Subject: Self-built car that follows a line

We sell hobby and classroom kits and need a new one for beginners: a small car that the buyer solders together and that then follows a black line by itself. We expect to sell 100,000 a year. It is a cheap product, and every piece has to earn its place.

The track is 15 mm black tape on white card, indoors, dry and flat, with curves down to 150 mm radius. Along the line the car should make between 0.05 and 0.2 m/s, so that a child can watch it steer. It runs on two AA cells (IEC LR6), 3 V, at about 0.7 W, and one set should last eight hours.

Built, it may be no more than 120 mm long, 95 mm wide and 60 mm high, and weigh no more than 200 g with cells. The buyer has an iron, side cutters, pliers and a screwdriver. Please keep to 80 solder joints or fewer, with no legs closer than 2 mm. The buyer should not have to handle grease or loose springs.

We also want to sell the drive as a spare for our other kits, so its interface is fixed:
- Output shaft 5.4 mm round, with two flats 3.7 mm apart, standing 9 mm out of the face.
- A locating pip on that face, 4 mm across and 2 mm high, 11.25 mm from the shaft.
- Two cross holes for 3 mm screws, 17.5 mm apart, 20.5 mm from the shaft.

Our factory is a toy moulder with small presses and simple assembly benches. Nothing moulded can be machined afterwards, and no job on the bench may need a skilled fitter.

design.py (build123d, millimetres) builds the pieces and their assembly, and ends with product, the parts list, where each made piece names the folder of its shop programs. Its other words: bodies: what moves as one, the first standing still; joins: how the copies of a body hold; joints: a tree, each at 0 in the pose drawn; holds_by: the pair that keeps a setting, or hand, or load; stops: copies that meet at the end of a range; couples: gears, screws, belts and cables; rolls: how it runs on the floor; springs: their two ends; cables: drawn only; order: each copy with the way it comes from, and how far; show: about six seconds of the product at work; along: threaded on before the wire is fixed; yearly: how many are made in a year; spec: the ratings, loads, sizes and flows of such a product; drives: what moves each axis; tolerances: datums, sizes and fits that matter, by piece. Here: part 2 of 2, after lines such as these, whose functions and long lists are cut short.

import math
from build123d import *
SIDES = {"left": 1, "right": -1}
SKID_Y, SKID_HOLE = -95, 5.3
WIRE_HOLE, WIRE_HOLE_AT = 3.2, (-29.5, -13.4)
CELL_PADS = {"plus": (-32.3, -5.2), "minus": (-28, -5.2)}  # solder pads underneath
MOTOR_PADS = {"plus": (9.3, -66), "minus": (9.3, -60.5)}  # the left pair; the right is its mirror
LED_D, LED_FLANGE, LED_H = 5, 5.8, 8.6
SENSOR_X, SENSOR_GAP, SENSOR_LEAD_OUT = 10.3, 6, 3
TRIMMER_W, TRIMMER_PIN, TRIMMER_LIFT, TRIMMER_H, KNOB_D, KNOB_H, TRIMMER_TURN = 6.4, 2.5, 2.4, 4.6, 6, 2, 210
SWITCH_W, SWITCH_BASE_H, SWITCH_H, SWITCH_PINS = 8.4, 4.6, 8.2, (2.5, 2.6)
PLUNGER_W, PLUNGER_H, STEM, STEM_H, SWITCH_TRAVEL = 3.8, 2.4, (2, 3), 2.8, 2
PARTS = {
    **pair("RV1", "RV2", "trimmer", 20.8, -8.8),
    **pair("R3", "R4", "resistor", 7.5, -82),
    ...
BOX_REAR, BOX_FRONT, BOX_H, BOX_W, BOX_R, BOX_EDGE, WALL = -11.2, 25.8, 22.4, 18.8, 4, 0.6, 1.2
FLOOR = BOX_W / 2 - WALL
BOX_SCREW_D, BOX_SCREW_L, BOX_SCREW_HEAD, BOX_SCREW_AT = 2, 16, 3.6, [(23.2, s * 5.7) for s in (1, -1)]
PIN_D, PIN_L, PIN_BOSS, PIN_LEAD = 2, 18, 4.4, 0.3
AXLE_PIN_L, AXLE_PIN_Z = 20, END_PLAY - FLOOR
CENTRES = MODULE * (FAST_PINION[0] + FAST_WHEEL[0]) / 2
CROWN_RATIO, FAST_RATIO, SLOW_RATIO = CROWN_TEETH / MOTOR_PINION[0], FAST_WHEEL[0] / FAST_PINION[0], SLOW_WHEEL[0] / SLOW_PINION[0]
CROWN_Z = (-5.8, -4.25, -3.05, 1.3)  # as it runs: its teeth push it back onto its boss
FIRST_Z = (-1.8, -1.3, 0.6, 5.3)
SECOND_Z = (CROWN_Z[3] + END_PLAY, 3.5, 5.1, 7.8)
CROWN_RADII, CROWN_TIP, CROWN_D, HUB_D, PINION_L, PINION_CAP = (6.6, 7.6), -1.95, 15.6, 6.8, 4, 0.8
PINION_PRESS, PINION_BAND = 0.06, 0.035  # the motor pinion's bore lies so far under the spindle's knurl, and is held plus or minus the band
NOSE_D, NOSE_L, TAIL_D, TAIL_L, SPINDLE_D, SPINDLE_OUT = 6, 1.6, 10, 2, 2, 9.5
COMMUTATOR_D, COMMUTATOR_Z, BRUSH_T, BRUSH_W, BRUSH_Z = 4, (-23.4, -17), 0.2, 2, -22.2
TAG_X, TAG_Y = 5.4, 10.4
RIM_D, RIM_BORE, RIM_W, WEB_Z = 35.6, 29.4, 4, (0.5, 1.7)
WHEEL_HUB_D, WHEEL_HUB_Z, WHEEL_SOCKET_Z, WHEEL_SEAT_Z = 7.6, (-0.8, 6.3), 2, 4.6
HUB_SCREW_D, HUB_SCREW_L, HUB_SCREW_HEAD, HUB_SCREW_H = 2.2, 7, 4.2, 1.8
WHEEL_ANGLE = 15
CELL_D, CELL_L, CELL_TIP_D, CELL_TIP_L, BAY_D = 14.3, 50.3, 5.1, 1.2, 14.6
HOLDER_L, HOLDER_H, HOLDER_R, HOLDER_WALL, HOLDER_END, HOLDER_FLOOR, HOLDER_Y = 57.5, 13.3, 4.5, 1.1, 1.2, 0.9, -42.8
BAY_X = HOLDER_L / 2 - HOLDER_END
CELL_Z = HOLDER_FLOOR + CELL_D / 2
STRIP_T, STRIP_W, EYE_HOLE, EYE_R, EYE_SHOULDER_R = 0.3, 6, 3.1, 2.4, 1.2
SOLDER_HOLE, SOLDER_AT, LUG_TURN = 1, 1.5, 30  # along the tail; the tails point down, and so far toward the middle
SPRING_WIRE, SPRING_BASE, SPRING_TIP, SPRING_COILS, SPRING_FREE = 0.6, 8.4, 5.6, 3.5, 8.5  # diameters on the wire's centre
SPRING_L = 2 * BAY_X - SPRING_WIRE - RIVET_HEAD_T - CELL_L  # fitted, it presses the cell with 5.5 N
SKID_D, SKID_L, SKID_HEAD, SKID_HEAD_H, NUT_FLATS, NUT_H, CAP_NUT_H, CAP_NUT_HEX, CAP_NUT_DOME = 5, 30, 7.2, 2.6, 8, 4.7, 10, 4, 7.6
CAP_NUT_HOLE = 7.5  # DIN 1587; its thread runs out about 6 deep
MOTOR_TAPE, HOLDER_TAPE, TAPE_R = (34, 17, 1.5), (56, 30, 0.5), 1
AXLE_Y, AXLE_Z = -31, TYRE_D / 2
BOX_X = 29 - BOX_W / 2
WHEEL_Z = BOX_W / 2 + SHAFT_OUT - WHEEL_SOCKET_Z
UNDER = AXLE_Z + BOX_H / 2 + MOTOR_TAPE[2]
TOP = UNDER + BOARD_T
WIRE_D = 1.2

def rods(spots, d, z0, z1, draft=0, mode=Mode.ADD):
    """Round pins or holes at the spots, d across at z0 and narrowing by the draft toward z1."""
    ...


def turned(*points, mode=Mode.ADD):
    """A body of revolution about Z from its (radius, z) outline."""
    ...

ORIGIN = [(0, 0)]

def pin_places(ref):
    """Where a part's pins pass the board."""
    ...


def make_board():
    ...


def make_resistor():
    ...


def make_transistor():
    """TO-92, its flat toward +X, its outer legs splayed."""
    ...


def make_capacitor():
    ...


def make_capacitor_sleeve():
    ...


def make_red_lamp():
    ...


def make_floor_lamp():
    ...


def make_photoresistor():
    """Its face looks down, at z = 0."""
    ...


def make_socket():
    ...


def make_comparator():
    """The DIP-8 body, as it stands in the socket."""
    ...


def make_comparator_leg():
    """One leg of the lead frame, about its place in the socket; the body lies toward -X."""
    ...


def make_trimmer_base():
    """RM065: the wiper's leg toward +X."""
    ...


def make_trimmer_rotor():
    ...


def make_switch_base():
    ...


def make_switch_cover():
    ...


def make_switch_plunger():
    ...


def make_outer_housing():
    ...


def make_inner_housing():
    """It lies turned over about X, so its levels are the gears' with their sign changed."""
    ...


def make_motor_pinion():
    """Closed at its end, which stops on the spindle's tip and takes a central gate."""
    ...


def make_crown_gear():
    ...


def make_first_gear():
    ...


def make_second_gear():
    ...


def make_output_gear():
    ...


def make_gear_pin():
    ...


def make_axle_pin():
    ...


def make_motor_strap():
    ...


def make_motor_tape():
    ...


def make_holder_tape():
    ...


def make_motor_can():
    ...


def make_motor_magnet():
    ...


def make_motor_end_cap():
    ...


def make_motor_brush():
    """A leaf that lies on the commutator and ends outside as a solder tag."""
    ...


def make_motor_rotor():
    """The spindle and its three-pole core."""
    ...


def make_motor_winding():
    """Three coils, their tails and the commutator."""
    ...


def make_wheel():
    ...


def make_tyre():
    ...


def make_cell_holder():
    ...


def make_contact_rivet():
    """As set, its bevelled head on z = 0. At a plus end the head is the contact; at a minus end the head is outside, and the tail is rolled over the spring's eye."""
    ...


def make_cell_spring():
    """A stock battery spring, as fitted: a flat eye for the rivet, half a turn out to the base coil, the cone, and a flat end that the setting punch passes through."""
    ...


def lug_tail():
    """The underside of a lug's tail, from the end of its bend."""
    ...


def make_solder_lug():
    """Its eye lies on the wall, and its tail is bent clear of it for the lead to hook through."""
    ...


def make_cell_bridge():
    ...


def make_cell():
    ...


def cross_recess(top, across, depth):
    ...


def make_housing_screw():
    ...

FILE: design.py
def make_hub_screw():
    r = HUB_SCREW_D / 2
    with BuildPart() as screw:
        rods(ORIGIN, HUB_SCREW_HEAD, 0, HUB_SCREW_H)
        fillet(screw.edges().sort_by(Axis.Z)[-1], 0.9)
        turned((0, 0), (r, 0), (r, 1.8 - HUB_SCREW_L), (0.2, -HUB_SCREW_L), (0, -HUB_SCREW_L))
        cross_recess(HUB_SCREW_H, 2.4, 1.1)
    return screw.part


def make_skid_bolt():
    with BuildPart() as bolt:
        rods(ORIGIN, SKID_HEAD, 0, SKID_HEAD_H)
        fillet(bolt.edges().sort_by(Axis.Z)[-1], 1.9)
        rods(ORIGIN, SKID_D, 0, -SKID_L)
        chamfer(bolt.edges().sort_by(Axis.Z)[0], 0.6)
        cross_recess(SKID_HEAD_H, 4.8, 2)
    return bolt.part


def hexagon(height):
    with BuildSketch() as plan:
        RegularPolygon(NUT_FLATS / 2, 6, major_radius=False)
    extrude(plan.sketch, height)
    r = NUT_FLATS / 2
    turned((0, 0), (r, 0), (r + 0.7, 0.5), (r + 0.7, height - 0.5), (r, height), (0, height), mode=Mode.INTERSECT)


def make_skid_nut():
    with BuildPart() as nut:
        hexagon(NUT_H)
        rods(ORIGIN, SKID_D, 0, NUT_H, mode=Mode.SUBTRACT)
    return nut.part


def make_cap_nut():
    """The skid itself. It clamps nothing: it is screwed on until the bolt jams in its thread's run-out, which locks it."""
    with BuildPart() as nut:
        hexagon(CAP_NUT_HEX)
        rods(ORIGIN, CAP_NUT_DOME, CAP_NUT_HEX, CAP_NUT_H)
        fillet(nut.edges().sort_by(Axis.Z)[-1], CAP_NUT_DOME / 2 - 0.1)
        rods(ORIGIN, SKID_D, 0, CAP_NUT_HOLE, mode=Mode.SUBTRACT)
    return nut.part


# ---------------------------------------------------------------- places

OVER = Rot(180, 0, 0)
BOXES = [Location(Plane((s * BOX_X, AXLE_Y, AXLE_Z), x_dir=(0, -1, 0), z_dir=(s, 0, 0))) for s in SIDES.values()]
MOTORS = [box * Location(Plane((BOX_FRONT, 0, 0), x_dir=(0, 1, 0), z_dir=(-1, 0, 0))) for box in BOXES]
AXLES = [box * Rot(0, 0, WHEEL_ANGLE) for box in BOXES]
SECOND_ANGLE = -WHEEL_ANGLE * SLOW_RATIO
FIRST_ANGLE = -SECOND_ANGLE * SLOW_RATIO
CROWN_ANGLE = -FIRST_ANGLE * FAST_RATIO
ROTORS = [motor * Rot(0, 0, -90 - CROWN_ANGLE * CROWN_RATIO) for motor in MOTORS]
HOLDER = Pos(0, HOLDER_Y, TOP + HOLDER_TAPE[2])


def on_board(ref, z=TOP):
    _, x, y, turn = PARTS[ref]
    return Pos(x, y, z) * Rot(0, 0, turn)


def on_end_wall(end, bay, out=0):
    """On the inside of the holder's left (1) or right (-1) end wall, in the rear (1) or front (-1) bay; Z points along the cell."""
    return HOLDER * Location(Plane((end * (BAY_X + out), bay * BAY_D / 2, CELL_Z), x_dir=(0, -bay or 1, 0), z_dir=(-end, 0, 0)))


def rivet_place(end, bay):
    return on_end_wall(end, bay, -SPRING_WIRE) if end == bay else on_end_wall(end, bay, HOLDER_END + STRIP_T) * OVER


def lug_place(bay):
    return on_end_wall(-1, bay, HOLDER_END) * OVER * Rot(0, 0, bay * (LUG_TURN - 90))


if __name__ == "__main__":
    resistor, leg, magnet, brush = make_resistor(), make_comparator_leg(), make_motor_magnet(), make_motor_brush()
    rivet, spring, lug, cell = make_contact_rivet(), make_cell_spring(), make_solder_lug(), make_cell()
    transistor, capacitor, sleeve, photoresistor = make_transistor(), make_capacitor(), make_capacitor_sleeve(), make_photoresistor()
    red_lamp, floor_lamp, trimmer_base, trimmer_rotor = make_red_lamp(), make_floor_lamp(), make_trimmer_base(), make_trimmer_rotor()
    inner, outer, strap, tape, housing_screw = make_inner_housing(), make_outer_housing(), make_motor_strap(), make_motor_tape(), make_housing_screw()
    pinion, crown, first, second, output = make_motor_pinion(), make_crown_gear(), make_first_gear(), make_second_gear(), make_output_gear()
    can, end_cap, rotor, winding = make_motor_can(), make_motor_end_cap(), make_motor_rotor(), make_motor_winding()
    gear_pin, axle_pin, wheel, tyre, hub_screw = make_gear_pin(), make_axle_pin(), make_wheel(), make_tyre(), make_hub_screw()
    assembly = Compound(children=[
        Pos(0, 0, UNDER) * make_board(),  # Board-1
        *[on_board(ref) * resistor for ref in ("R5", "R6", "R11", "R12")],  # Lamp resistor
        *[on_board(ref) * resistor for ref in ("R9", "R10")],  # Base resistor
        *[on_board(ref) * resistor for ref in ("R7", "R8")],  # Sensor resistor
        *[on_board(ref) * resistor for ref in ("R3", "R4")],  # Pull-up resistor
        *[on_board(ref) * transistor for ref in ("Q2", "Q1")],  # Transistor
        *[on_board(ref) * capacitor for ref in ("C2", "C1")],  # Capacitor
        *[on_board(ref) * sleeve for ref in ("C2", "C1")],  # Capacitor sleeve
        *[on_board(ref) * red_lamp for ref in ("D2", "D1")],  # Red lamp
        *[on_board(ref, SENSOR_GAP + LED_H) * Rot(0, 180, 0) * floor_lamp for ref in ("D5", "D4")],  # Floor lamp
        *[on_board(ref, SENSOR_GAP) * photoresistor for ref in ("R14", "R13")],  # Photoresistor
        *[on_board(ref) * trimmer_base for ref in ("RV2", "RV1")],  # Trimmer base
        *[on_board(ref) * trimmer_rotor for ref in ("RV2", "RV1")],  # Trimmer rotor
        on_board("U1") * make_socket(),  # Socket-1
        on_board("U1") * make_comparator(),  # Comparator-1
        *[Pos(x, y, TOP) * Rot(0, 0, 0 if x > 0 else 180) * leg for x, y in pin_places("U1")],  # Comparator leg
        on_board("SW1") * make_switch_base(),  # Switch base-1
        on_board("SW1") * make_switch_cover(),  # Switch cover-1
        on_board("SW1") * make_switch_plunger(),  # Switch plunger-1
        Pos(0, HOLDER_Y, TOP) * make_holder_tape(),  # Holder tape-1
        HOLDER * make_cell_holder(),  # Cell holder-1
        *[rivet_place(end, bay) * rivet for end in (-1, 1) for bay in (1, -1)],  # Contact rivet
        *[on_end_wall(-bay, bay) * spring for bay in (1, -1)],  # Cell spring
        *[lug_place(bay) * lug for bay in (1, -1)],  # Solder lug
        on_end_wall(1, 0, HOLDER_END + STRIP_T) * make_cell_bridge(),  # Cell bridge-1
        *[on_end_wall(-bay, bay, -SPRING_L) * cell for bay in (1, -1)],  # Cell
        Pos(0, SKID_Y, TOP) * Rot(0, 0, 20) * make_skid_bolt(),  # Skid bolt-1
        Pos(0, SKID_Y, UNDER - NUT_H) * make_skid_nut(),  # Skid nut-1
        Pos(0, SKID_Y, CAP_NUT_H) * OVER * make_cap_nut(),  # Cap nut-1
        *[box * OVER * inner for box in BOXES],  # Inner housing
        *[box * outer for box in BOXES],  # Outer housing
        *[box * Pos(x, y, BOX_W / 2) * housing_screw for box in BOXES for x, y in BOX_SCREW_AT],  # Housing screw
        *[box * Pos(CENTRES, 0, -FLOOR) * gear_pin for box in BOXES],  # Gear pin
        *[axle * Pos(0, 0, AXLE_PIN_Z) * axle_pin for axle in AXLES],  # Axle pin
        *[box * Pos(CENTRES, 0, 0) * Rot(0, 0, CROWN_ANGLE) * crown for box in BOXES],  # Crown gear
        *[box * Rot(0, 0, 180 + FIRST_ANGLE) * first for box in BOXES],  # First gear
        *[box * Pos(CENTRES, 0, 0) * Rot(0, 0, SECOND_ANGLE) * second for box in BOXES],  # Second gear
        *[axle * output for axle in AXLES],  # Output gear
        *[motor * can for motor in MOTORS],  # Motor can
        *[motor * end_cap for motor in MOTORS],  # Motor end cap
        *[motor * Rot(0, 0, turn) * magnet for motor in MOTORS for turn in (0, 180)],  # Motor magnet
        *[motor * Pos(0, 0, BRUSH_Z) * Rot(0, turn, 0) * brush for motor in MOTORS for turn in (0, 180)],  # Motor brush
        *[place * rotor for place in ROTORS],  # Motor rotor
        *[place * winding for place in ROTORS],  # Motor winding
        *[place * Pos(0, 0, SPINDLE_OUT - PINION_L) * pinion for place in ROTORS],  # Motor pinion
        *[box * strap for box in BOXES],  # Motor strap
        *[Pos(s * BOX_X, AXLE_Y - BOX_FRONT + MOTOR_TAPE[0] / 2, UNDER - MOTOR_TAPE[2]) * Rot(0, 0, 90) * tape for s in SIDES.values()],  # Motor tape
        *[axle * Pos(0, 0, WHEEL_Z) * wheel for axle in AXLES],  # Wheel
        *[axle * Pos(0, 0, WHEEL_Z + RIM_W / 2) * tyre for axle in AXLES],  # Tyre
        *[axle * Pos(0, 0, WHEEL_Z + WHEEL_SEAT_Z) * hub_screw for axle in AXLES],  # Hub screw
    ])

# ---------------------------------------------------------------- product

YELLOW, WHITE, BLACK, RESISTOR_BLUE = "#f2cf1d plastic", "#f1efe8 plastic", "black plastic", "#3a9cc8 plastic"
MOTOR = "size 130 brushed DC motor 3 V 0.5 W, 5300 rpm, 0.6 A and 1.2 mN m at stall, knurled spindle"
SWITCH = "latching push switch 8.5 x 8.5, two poles, 30 V 1 A"
TRIMMER = "trimmer potentiometer RM065 10k 0.1 W"
CAPACITOR = "electrolytic capacitor 100uF 25 V, 8 x 12"
COMPARATOR = "dual comparator chip LM393, DIP-8"
UP, DOWN, AHEAD, BACK = [0, 0, 1], [0, 0, -1], [0, -1, 0], [0, 1, 0]


def made(name, material, finish, **more):
    return {name: {"folder": name.lower().replace(" ", "_"), "material": material, "finish": finish, **more}}


def bought(name, what, material, finish, grams, **more):
    return {name: {"bought": what, "material": material, "finish": finish, "grams": grams, **more}}


def copies(name, count, start=1):
    return [f"{name}-{k}" for k in range(start, start + count)]


def point(place, *local):
    return [round(v, 2) for v in (place * Pos(*local)).position]


def drive_bodies(n, side):
    return {
        f"{side} wheel": [f"Output gear-{n}", f"Axle pin-{n}", f"Wheel-{n}", f"Tyre-{n}", f"Hub screw-{n}"],
        f"{side} second gear": [f"Second gear-{n}"],
        f"{side} first gear": [f"First gear-{n}"],
        f"{side} crown gear": [f"Crown gear-{n}"],
        f"{side} rotor": [f"Motor rotor-{n}", f"Motor winding-{n}", f"Motor pinion-{n}"],
        f"{side} trimmer": [f"Trimmer rotor-{n}"],
    }


def drive_joints(n, side):
    box = BOXES[n - 1]
    hinge = lambda name, at, axis, **more: {"name": f"{side} {name}", "type": "hinge", "on": "chassis", "moves": f"{side} {name}", "at": at, "axis": axis, **more}
    return [
        hinge("wheel", point(box, 0, 0, BOX_W / 2), [1, 0, 0]),
        hinge("second gear", point(box, CENTRES, 0, SECOND_Z[2]), [1, 0, 0]),
        hinge("first gear", point(box, 0, 0, FIRST_Z[2]), [1, 0, 0]),
        hinge("crown gear", point(box, CENTRES, 0, CROWN_Z[2]), [1, 0, 0]),
        hinge("rotor", point(box, BOX_FRONT, 0, 0), [0, -SIDES[side], 0]),
        hinge("trimmer", point(on_board(f"RV{3 - n}"), 0, 0, TRIMMER_H), UP, range=[-TRIMMER_TURN / 2, TRIMMER_TURN / 2],
              holds_by=[f"Trimmer rotor-{n}", f"Trimmer base-{n}"]),  # by its own wiper's friction, between its own end stops
    ]


def drive_couples(n, side):
    mesh = lambda follows, drive, ratio, a, b: {"follows": f"{side} {follows}", "drive": f"{side} {drive}", "ratio": ratio, "between": [f"{a}-{n}", f"{b}-{n}"]}
    return [
        mesh("second gear", "wheel", -SLOW_RATIO, "Second gear", "Output gear"),
        mesh("first gear", "second gear", -SLOW_RATIO, "First gear", "Second gear"),
        mesh("crown gear", "first gear", -FAST_RATIO, "Crown gear", "First gear"),
        mesh("rotor", "crown gear", CROWN_RATIO, "Motor pinion", "Crown gear"),
    ]


def drive_joins(n):
    halves = (f"Inner housing-{n}", f"Outer housing-{n}")
    return [
        [f"Motor pinion-{n}", f"Motor rotor-{n}", "press"],
        [f"Axle pin-{n}", f"Output gear-{n}", "press"],  # it carries no torque
        *[[f"Motor strap-{n}", half, "snap"] for half in halves],  # stretched over its hooks
        *[[f"Motor tape-{n}", other, "glue"] for other in (*halves, "Board-1")],  # the tape is self-adhesive
        [f"Tyre-{n}", f"Wheel-{n}", "press"],  # stretched into its groove
    ]


def put(names, way=None, travel=None):
    return {"put": names if isinstance(names, list) else [names], **({"from": way, "travel": travel} if way else {})}


def drive_steps(n, side):
    out, inward = [SIDES[side], 0, 0], [-SIDES[side], 0, 0]
    motor = [f"Motor can-{n}", f"Motor end cap-{n}", f"Motor rotor-{n}", f"Motor winding-{n}", *copies("Motor magnet", 2, 2 * n - 1), *copies("Motor brush", 2, 2 * n - 1)]
    return [
        {"group": f"{side} motor", "steps": [put(motor), put(f"Motor pinion-{n}", BACK, 8)]},
        {"group": f"{side} axle", "steps": [put(f"Output gear-{n}"), put(f"Axle pin-{n}", inward, 10)]},
        {"group": f"{side} gear motor", "steps": [
            put(f"Outer housing-{n}"),
            put(f"@{side} axle", inward, 24),
            *[put(f"{name}-{n}", inward, 20) for name in ("Gear pin", "Second gear", "First gear", "Crown gear", "Inner housing")],  # pins and teeth are greased
            put(copies("Housing screw", 2, 2 * n - 1), out, 22),
            put(f"@{side} motor", AHEAD, 25),
            put(f"Motor strap-{n}", AHEAD, 28),
            put(f"Motor tape-{n}", UP, 5),
        ]},
        put(f"@{side} gear motor", DOWN, 30),
        {"group": f"{side} tyred wheel", "steps": [put(f"Wheel-{n}"), put(f"Tyre-{n}", out, 8)]},
        put(f"@{side} tyred wheel", out, 10),  # keyed by the shaft's flats, so the hub screw carries no torque
        put(f"Hub screw-{n}", out, 12),
    ]


def wire(colour, *stations):
    return {"d": WIRE_D, "finish": f"{colour} plastic", "through": [["chassis", list(at), list(way)] for at, way in stations]}


def cell_lead(colour, bay, pad, out):
    """From its lug back along the board's edge, down through the wing and up to its pad."""
    x, y, z = point(lug_place(bay) * lug_tail(), SOLDER_AT, 0, STRIP_T + WIRE_D / 2)
    hole_x, hole_y = WIRE_HOLE_AT[0] - out, WIRE_HOLE_AT[1]
    pad_x, pad_y = CELL_PADS[pad]
    return wire(colour, ((x, y, z), (-0.5, 1, 0)),
                ((-32.4 - 1.2 * out, y + 7, TOP + 3.8), BACK),
                ((-30.6 - out, hole_y - 10, TOP + 4.2), (0.2, 1, 0)),
                ((hole_x, hole_y - 4, TOP + 4.2), BACK),
                ((hole_x, hole_y, TOP), DOWN),
                ((hole_x, hole_y, UNDER - 0.5), DOWN),
                (((hole_x + pad_x) / 2, (hole_y + pad_y) / 2, UNDER - 4.7), (pad_x - hole_x, pad_y - hole_y, 0)),
                ((pad_x, pad_y, UNDER), UP))


def motor_lead(colour, side, pad, tag):
    """About 75 long: from the upper (1) or lower (-1) tag in a slack loop between the gearboxes, up to its pad"""
    s = SIDES[side]
    x, y, z = s * (BOX_X - TAG_Y + 1), AXLE_Y - BOX_FRONT + BRUSH_Z, AXLE_Z + tag * TAG_X
    pad_x, pad_y = MOTOR_PADS[pad]
    lane, low, high, turn_y = (6.6, AXLE_Z + 1, UNDER - 3.4, y + 36) if tag > 0 else (3.4, z, UNDER - 4.4, y + 30)
    loop = [((s * lane, y + 7, (z + low) / 2), (0, 1, (low - z) / 12)),
            ((s * lane, turn_y, low), BACK),
            ((s * lane, turn_y + (high - low) / 2, (low + high) / 2), UP),
            ((s * lane, turn_y, high), AHEAD),
            ((s * lane, pad_y + 8, high), AHEAD),
            ((s * pad_x, pad_y, UNDER), (s * 0.6, -0.6, 1))]
    return wire(colour, ((x, y, z), (-s, 0.2, 0)), *loop)


ENDS = list(enumerate(SIDES, 1))
RESISTORS = [*copies("Lamp resistor", 4), *copies("Base resistor", 2), *copies("Sensor resistor", 2), *copies("Pull-up resistor", 2)]
SENSORS = [*copies("Floor lamp", 2), *copies("Photoresistor", 2)]
SOLDERED = [*RESISTORS, *SENSORS, "Socket-1", "Switch base-1", *[c for name in ("Transistor", "Capacitor", "Red lamp", "Trimmer base") for c in copies(name, 2)]]
LEGS = copies("Comparator leg", 8)

product = {
    "name": "Line-tracking robot car kit",
    "yearly": 100000,
    "pieces": {
        **made("Board", "FR4", "#2a72a8 plastic"),
        **made("Inner housing", "ABS", YELLOW),
        **made("Outer housing", "ABS", YELLOW),
        **made("Motor pinion", "acetal (POM)", WHITE),
        **made("Crown gear", "PA6", WHITE),
        **made("First gear", "acetal (POM)", WHITE),
        **made("Second gear", "PA6", WHITE),
        **made("Output gear", "acetal (POM)", WHITE),
        **made("Motor strap", "TPE", "frosted clear"),
        **made("Motor tape", "foam", "white foam"),  # both tapes are double-sided adhesive PE foam
        **made("Wheel", "ABS", YELLOW),
        **made("Tyre", "silicone", "black rubber"),
        **made("Cell holder", "PP", "frosted clear"),
        **made("Holder tape", "foam", "white foam"),
        **made("Contact rivet", "brass C260", "nickel", set=True),
        **made("Solder lug", "brass C260", "nickel"),
        **made("Cell bridge", "brass C260", "nickel"),
        "Cell": {"bought": "CELL AA", "finish": "#1b1b1d paint", "grams": 23},  # alkaline
        **bought("Cell spring", f"conical battery spring for AA with rivet eye, nickel-plated music wire {SPRING_WIRE}, free length {SPRING_FREE}, 1.1 N/mm",
                 "spring steel", "nickel", 0.22, flexible=True),
        "Gear pin": {"bought": f"ISO2338 {PIN_D}x{PIN_L}"},
        "Axle pin": {"bought": f"ISO2338 {PIN_D}x{AXLE_PIN_L}"},
        "Hub screw": {"bought": f"TAPPING {HUB_SCREW_D}x{HUB_SCREW_L}", "finish": "nickel"},
        "Skid nut": {"bought": "ISO4032 M5", "finish": "nickel"},
        "Cap nut": {"bought": "DIN1587 M5", "finish": "nickel"},
        **bought("Skid bolt", "cross-recess round head screw M5x30, small head", "steel", "#5a5650 steel", 5.1,
                 threads=[{"male": True, "d": SKID_D, "pitch": 0.8, "from": [0, 0, 0], "to": [0, 0, -SKID_L]}]),
        **bought("Housing screw", "countersunk tapping screw for plastics 2x16", "steel", "nickel", 0.35,
                 threads=[{"male": True, "d": BOX_SCREW_D, "pitch": -0.6, "from": [0, 0, -1], "to": [0, 0, -BOX_SCREW_L]}]),
        **bought("Motor can", MOTOR, "steel", "zinc steel", 5.6),
        **bought("Motor end cap", MOTOR, "PA6", "#c8372d plastic", 0.9),
        **bought("Motor magnet", MOTOR, "ferrite", "dark grey paint", 2.2),
        **bought("Motor brush", MOTOR, "phosphor bronze", "brass", 0.05),
        **bought("Motor rotor", MOTOR, "steel", "steel", 4.8),
        **bought("Motor winding", MOTOR, "copper", "copper", 1.8),
        **bought("Lamp resistor", "metal film resistor 51R 0.25 W", "ceramic", RESISTOR_BLUE, 0.12),
        **bought("Base resistor", "metal film resistor 100R 0.25 W", "ceramic", RESISTOR_BLUE, 0.12),
        **bought("Sensor resistor", "metal film resistor 1k 0.25 W", "ceramic", RESISTOR_BLUE, 0.12),
        **bought("Pull-up resistor", "metal film resistor 3k3 0.25 W", "ceramic", RESISTOR_BLUE, 0.12),
        **bought("Transistor", "PNP transistor S8550, TO-92, 25 V 0.7 A", "epoxy", BLACK, 0.2),
        **bought("Capacitor", CAPACITOR, "aluminium", "aluminium", 0.9),
        **bought("Capacitor sleeve", CAPACITOR, "PVC", "#17161d plastic", 0.05),
        **bought("Red lamp", "red LED 5 mm 2 V 30 mA", "epoxy", "#d8202a plastic", 0.25),
        **bought("Floor lamp", "water-clear red LED 5 mm 2 V 30 mA, long leads", "epoxy", "clear", 0.3),
        **bought("Photoresistor", "photoresistor GL5516, 5 mm, 5k to 10k at 10 lux", "ceramic", "#b9a59c plastic", 0.25),
        **bought("Trimmer base", TRIMMER, "PA6", "#1c3fb0 plastic", 0.3),
        **bought("Trimmer rotor", TRIMMER, "PA6", WHITE, 0.1),
        **bought("Socket", "IC socket DIP-8", "PBT-GF30", BLACK, 0.4),
        **bought("Comparator", COMPARATOR, "epoxy", "#242426 plastic", 0.35),
        **bought("Comparator leg", COMPARATOR, "copper", "tin", 0.015),
        **bought("Switch base", SWITCH, "PA6", BLACK, 0.5),
        **bought("Switch cover", SWITCH, "acetal (POM)", "#a9a9ad plastic", 0.25),
        **bought("Switch plunger", SWITCH, "acetal (POM)", "#e6e6ea plastic", 0.15),
    },
    "tolerances": {"Motor pinion": {"features": [{"at": [0, 0, PINION_L / 2], "size": [-PINION_BAND, PINION_BAND]}]}},
    "bodies": {"chassis": ["Board-1"], **drive_bodies(1, "left"), **drive_bodies(2, "right"), "plunger": ["Switch plunger-1"]},
    "joins": [
        *[[part, "Board-1", "solder"] for part in SOLDERED],
        *[[leg, "Socket-1", "press"] for leg in LEGS],  # gripped by the socket's spring contacts, and pulls out again
        *[["Holder tape-1", other, "glue"] for other in ("Board-1", "Cell holder-1")],  # self-adhesive, with a rubber adhesive that takes on PP
        *[[rivet, other, "stake"] for rivet, other in zip(copies("Contact rivet", 4), ("Solder lug-1", "Solder lug-2", "Cell bridge-1", "Cell bridge-1"))],
        *[[f"Contact rivet-{k}", f"Cell spring-{n}", "stake"] for n, k in ((1, 1), (2, 4))],
        *[[cell, "Cell holder-1", "snap"] for cell in copies("Cell", 2)],
        *drive_joins(1),
        *drive_joins(2),
    ],
    "joints": [
        *[joint for n, side in ENDS for joint in drive_joints(n, side)],
        {"name": "switch", "type": "slide", "on": "chassis", "moves": "plunger", "at": point(on_board("SW1"), 0, 0, SWITCH_H), "axis": DOWN,
         "range": [0, SWITCH_TRAVEL], "holds_by": ["Switch plunger-1", "Switch cover-1"]},
    ],
    "stops": [
        {"joint": "switch", "at": 0, "between": ["Switch plunger-1", "Switch cover-1"]},
        {"joint": "switch", "at": SWITCH_TRAVEL, "between": ["Switch plunger-1", "Switch base-1"]},
    ],
    "springs": [{"copy": f"Cell spring-{n}", "from": ["chassis", point(on_end_wall(-bay, bay), 0, 0, 0)], "to": ["chassis", point(on_end_wall(-bay, bay), 0, 0, SPRING_L)]}
                for n, bay in ((1, 1), (2, -1))],
    "couples": [couple for n, side in ENDS for couple in drive_couples(n, side)],
    # At 3 V: 1.2 mN m at stall x 48 x 0.6 through four moulded meshes; 5300 rpm / 48 = 110 rpm, 0.22 m/s.
    # The wheels turn freely both ways, but one transistor each drives them forward only
    "drives": [{"joint": f"{side} wheel", "by": [f"Motor can-{n}", f"Motor rotor-{n}"], "rated": 0.012, "peak": 0.035, "speed": 660, "brake": False} for n, side in ENDS],
    "rolls": {"along": AHEAD, "wheels": [[f"{side} wheel", f"Tyre-{n}"] for n, side in ENDS]},

    # Supply: one 3 V rail from two AA cells, 0.2 A running and 0.7 A with a motor stalled, by the red and black leads to BT1.
    # Stop: the latching switch SW1 breaks the negative lead, and so cuts both motors.
    # Right motor: Q1, from comparator output 1, by two leads from pads M1. Left motor: Q2, from output 7, by two leads from pads M2. 0.6 A each at stall.
    # Sensors; lamps D4 and D5 take 20 mA each.
    # Steering: the sensor that sees more of the black line stops the motor on its own side and starts the other.
    "cables": [
        cell_lead("red", -1, "plus", 0.7),
        cell_lead("black", 1, "minus", -0.7),
        *[motor_lead(colour, side, pad, tag) for side in SIDES for colour, pad, tag in (("red", "plus", -1), ("black", "minus", 1))],
    ],
    "order": [
        put("Board-1"),
        put(RESISTORS, UP, 8),
        put("Socket-1", UP, 8),
        put(["Switch base-1", "Switch cover-1", "Switch plunger-1"], UP, 8),
        *[put([f"Trimmer base-{n}", f"Trimmer rotor-{n}"], UP, 8) for n in (1, 2)],
        put([*copies("Transistor", 2), *copies("Red lamp", 2)], UP, 8),
        *[put([f"Capacitor-{n}", f"Capacitor sleeve-{n}"], UP, 8) for n in (1, 2)],
        {"group": "holder", "steps": [
            put("Cell holder-1"),
            put(copies("Solder lug", 2), [-1, 0, 0], 5),  # with their leads already soldered on, so that no iron comes near the PP
            put("Cell bridge-1", [1, 0, 0], 5),
            *[{"put": [f"Contact rivet-{k}"], "path": [[way * 26, 0, 0], [0, 0, 15]]} for k, way in ((2, 1), (3, -1))],
            *[{"put": [f"Cell spring-{n}"], "path": [[way * 24, 0, 0], [0, 0, 15]]} for n, way in ((1, 1), (2, -1))],
            *[put(f"Contact rivet-{k}", [way, 0, 0], 8) for k, way in ((1, -1), (4, 1))],
            put("Holder tape-1", DOWN, 5),
        ]},
        put("@holder", UP, 20),
        put("Skid bolt-1", UP, 35),
        put("Skid nut-1", DOWN, 32),
        put("Cap nut-1", DOWN, 10),
        put(SENSORS, DOWN, 10),
        *[step for n, side in ENDS for step in drive_steps(n, side)],
        put(["Comparator-1", *LEGS], UP, 10),
        *[put(cell, UP, 20) for cell in copies("Cell", 2)],
    ],
    "show": [
        {"move": {"left trimmer": 40, "right trimmer": -40}, "seconds": 0.7},
        {"move": {"switch": SWITCH_TRAVEL}, "seconds": 0.4},
        {"light": True, "seconds": 0.3},
        {"move": {"roll": 180}, "seconds": 4, "steady": True},
        {"move": {"switch": 0}, "seconds": 0.4},
    ],
    "spec": {"size": [85, 105, 50], "grams": 153, "volts": 3, "watts": 0.7, "run_hours": 8},
}
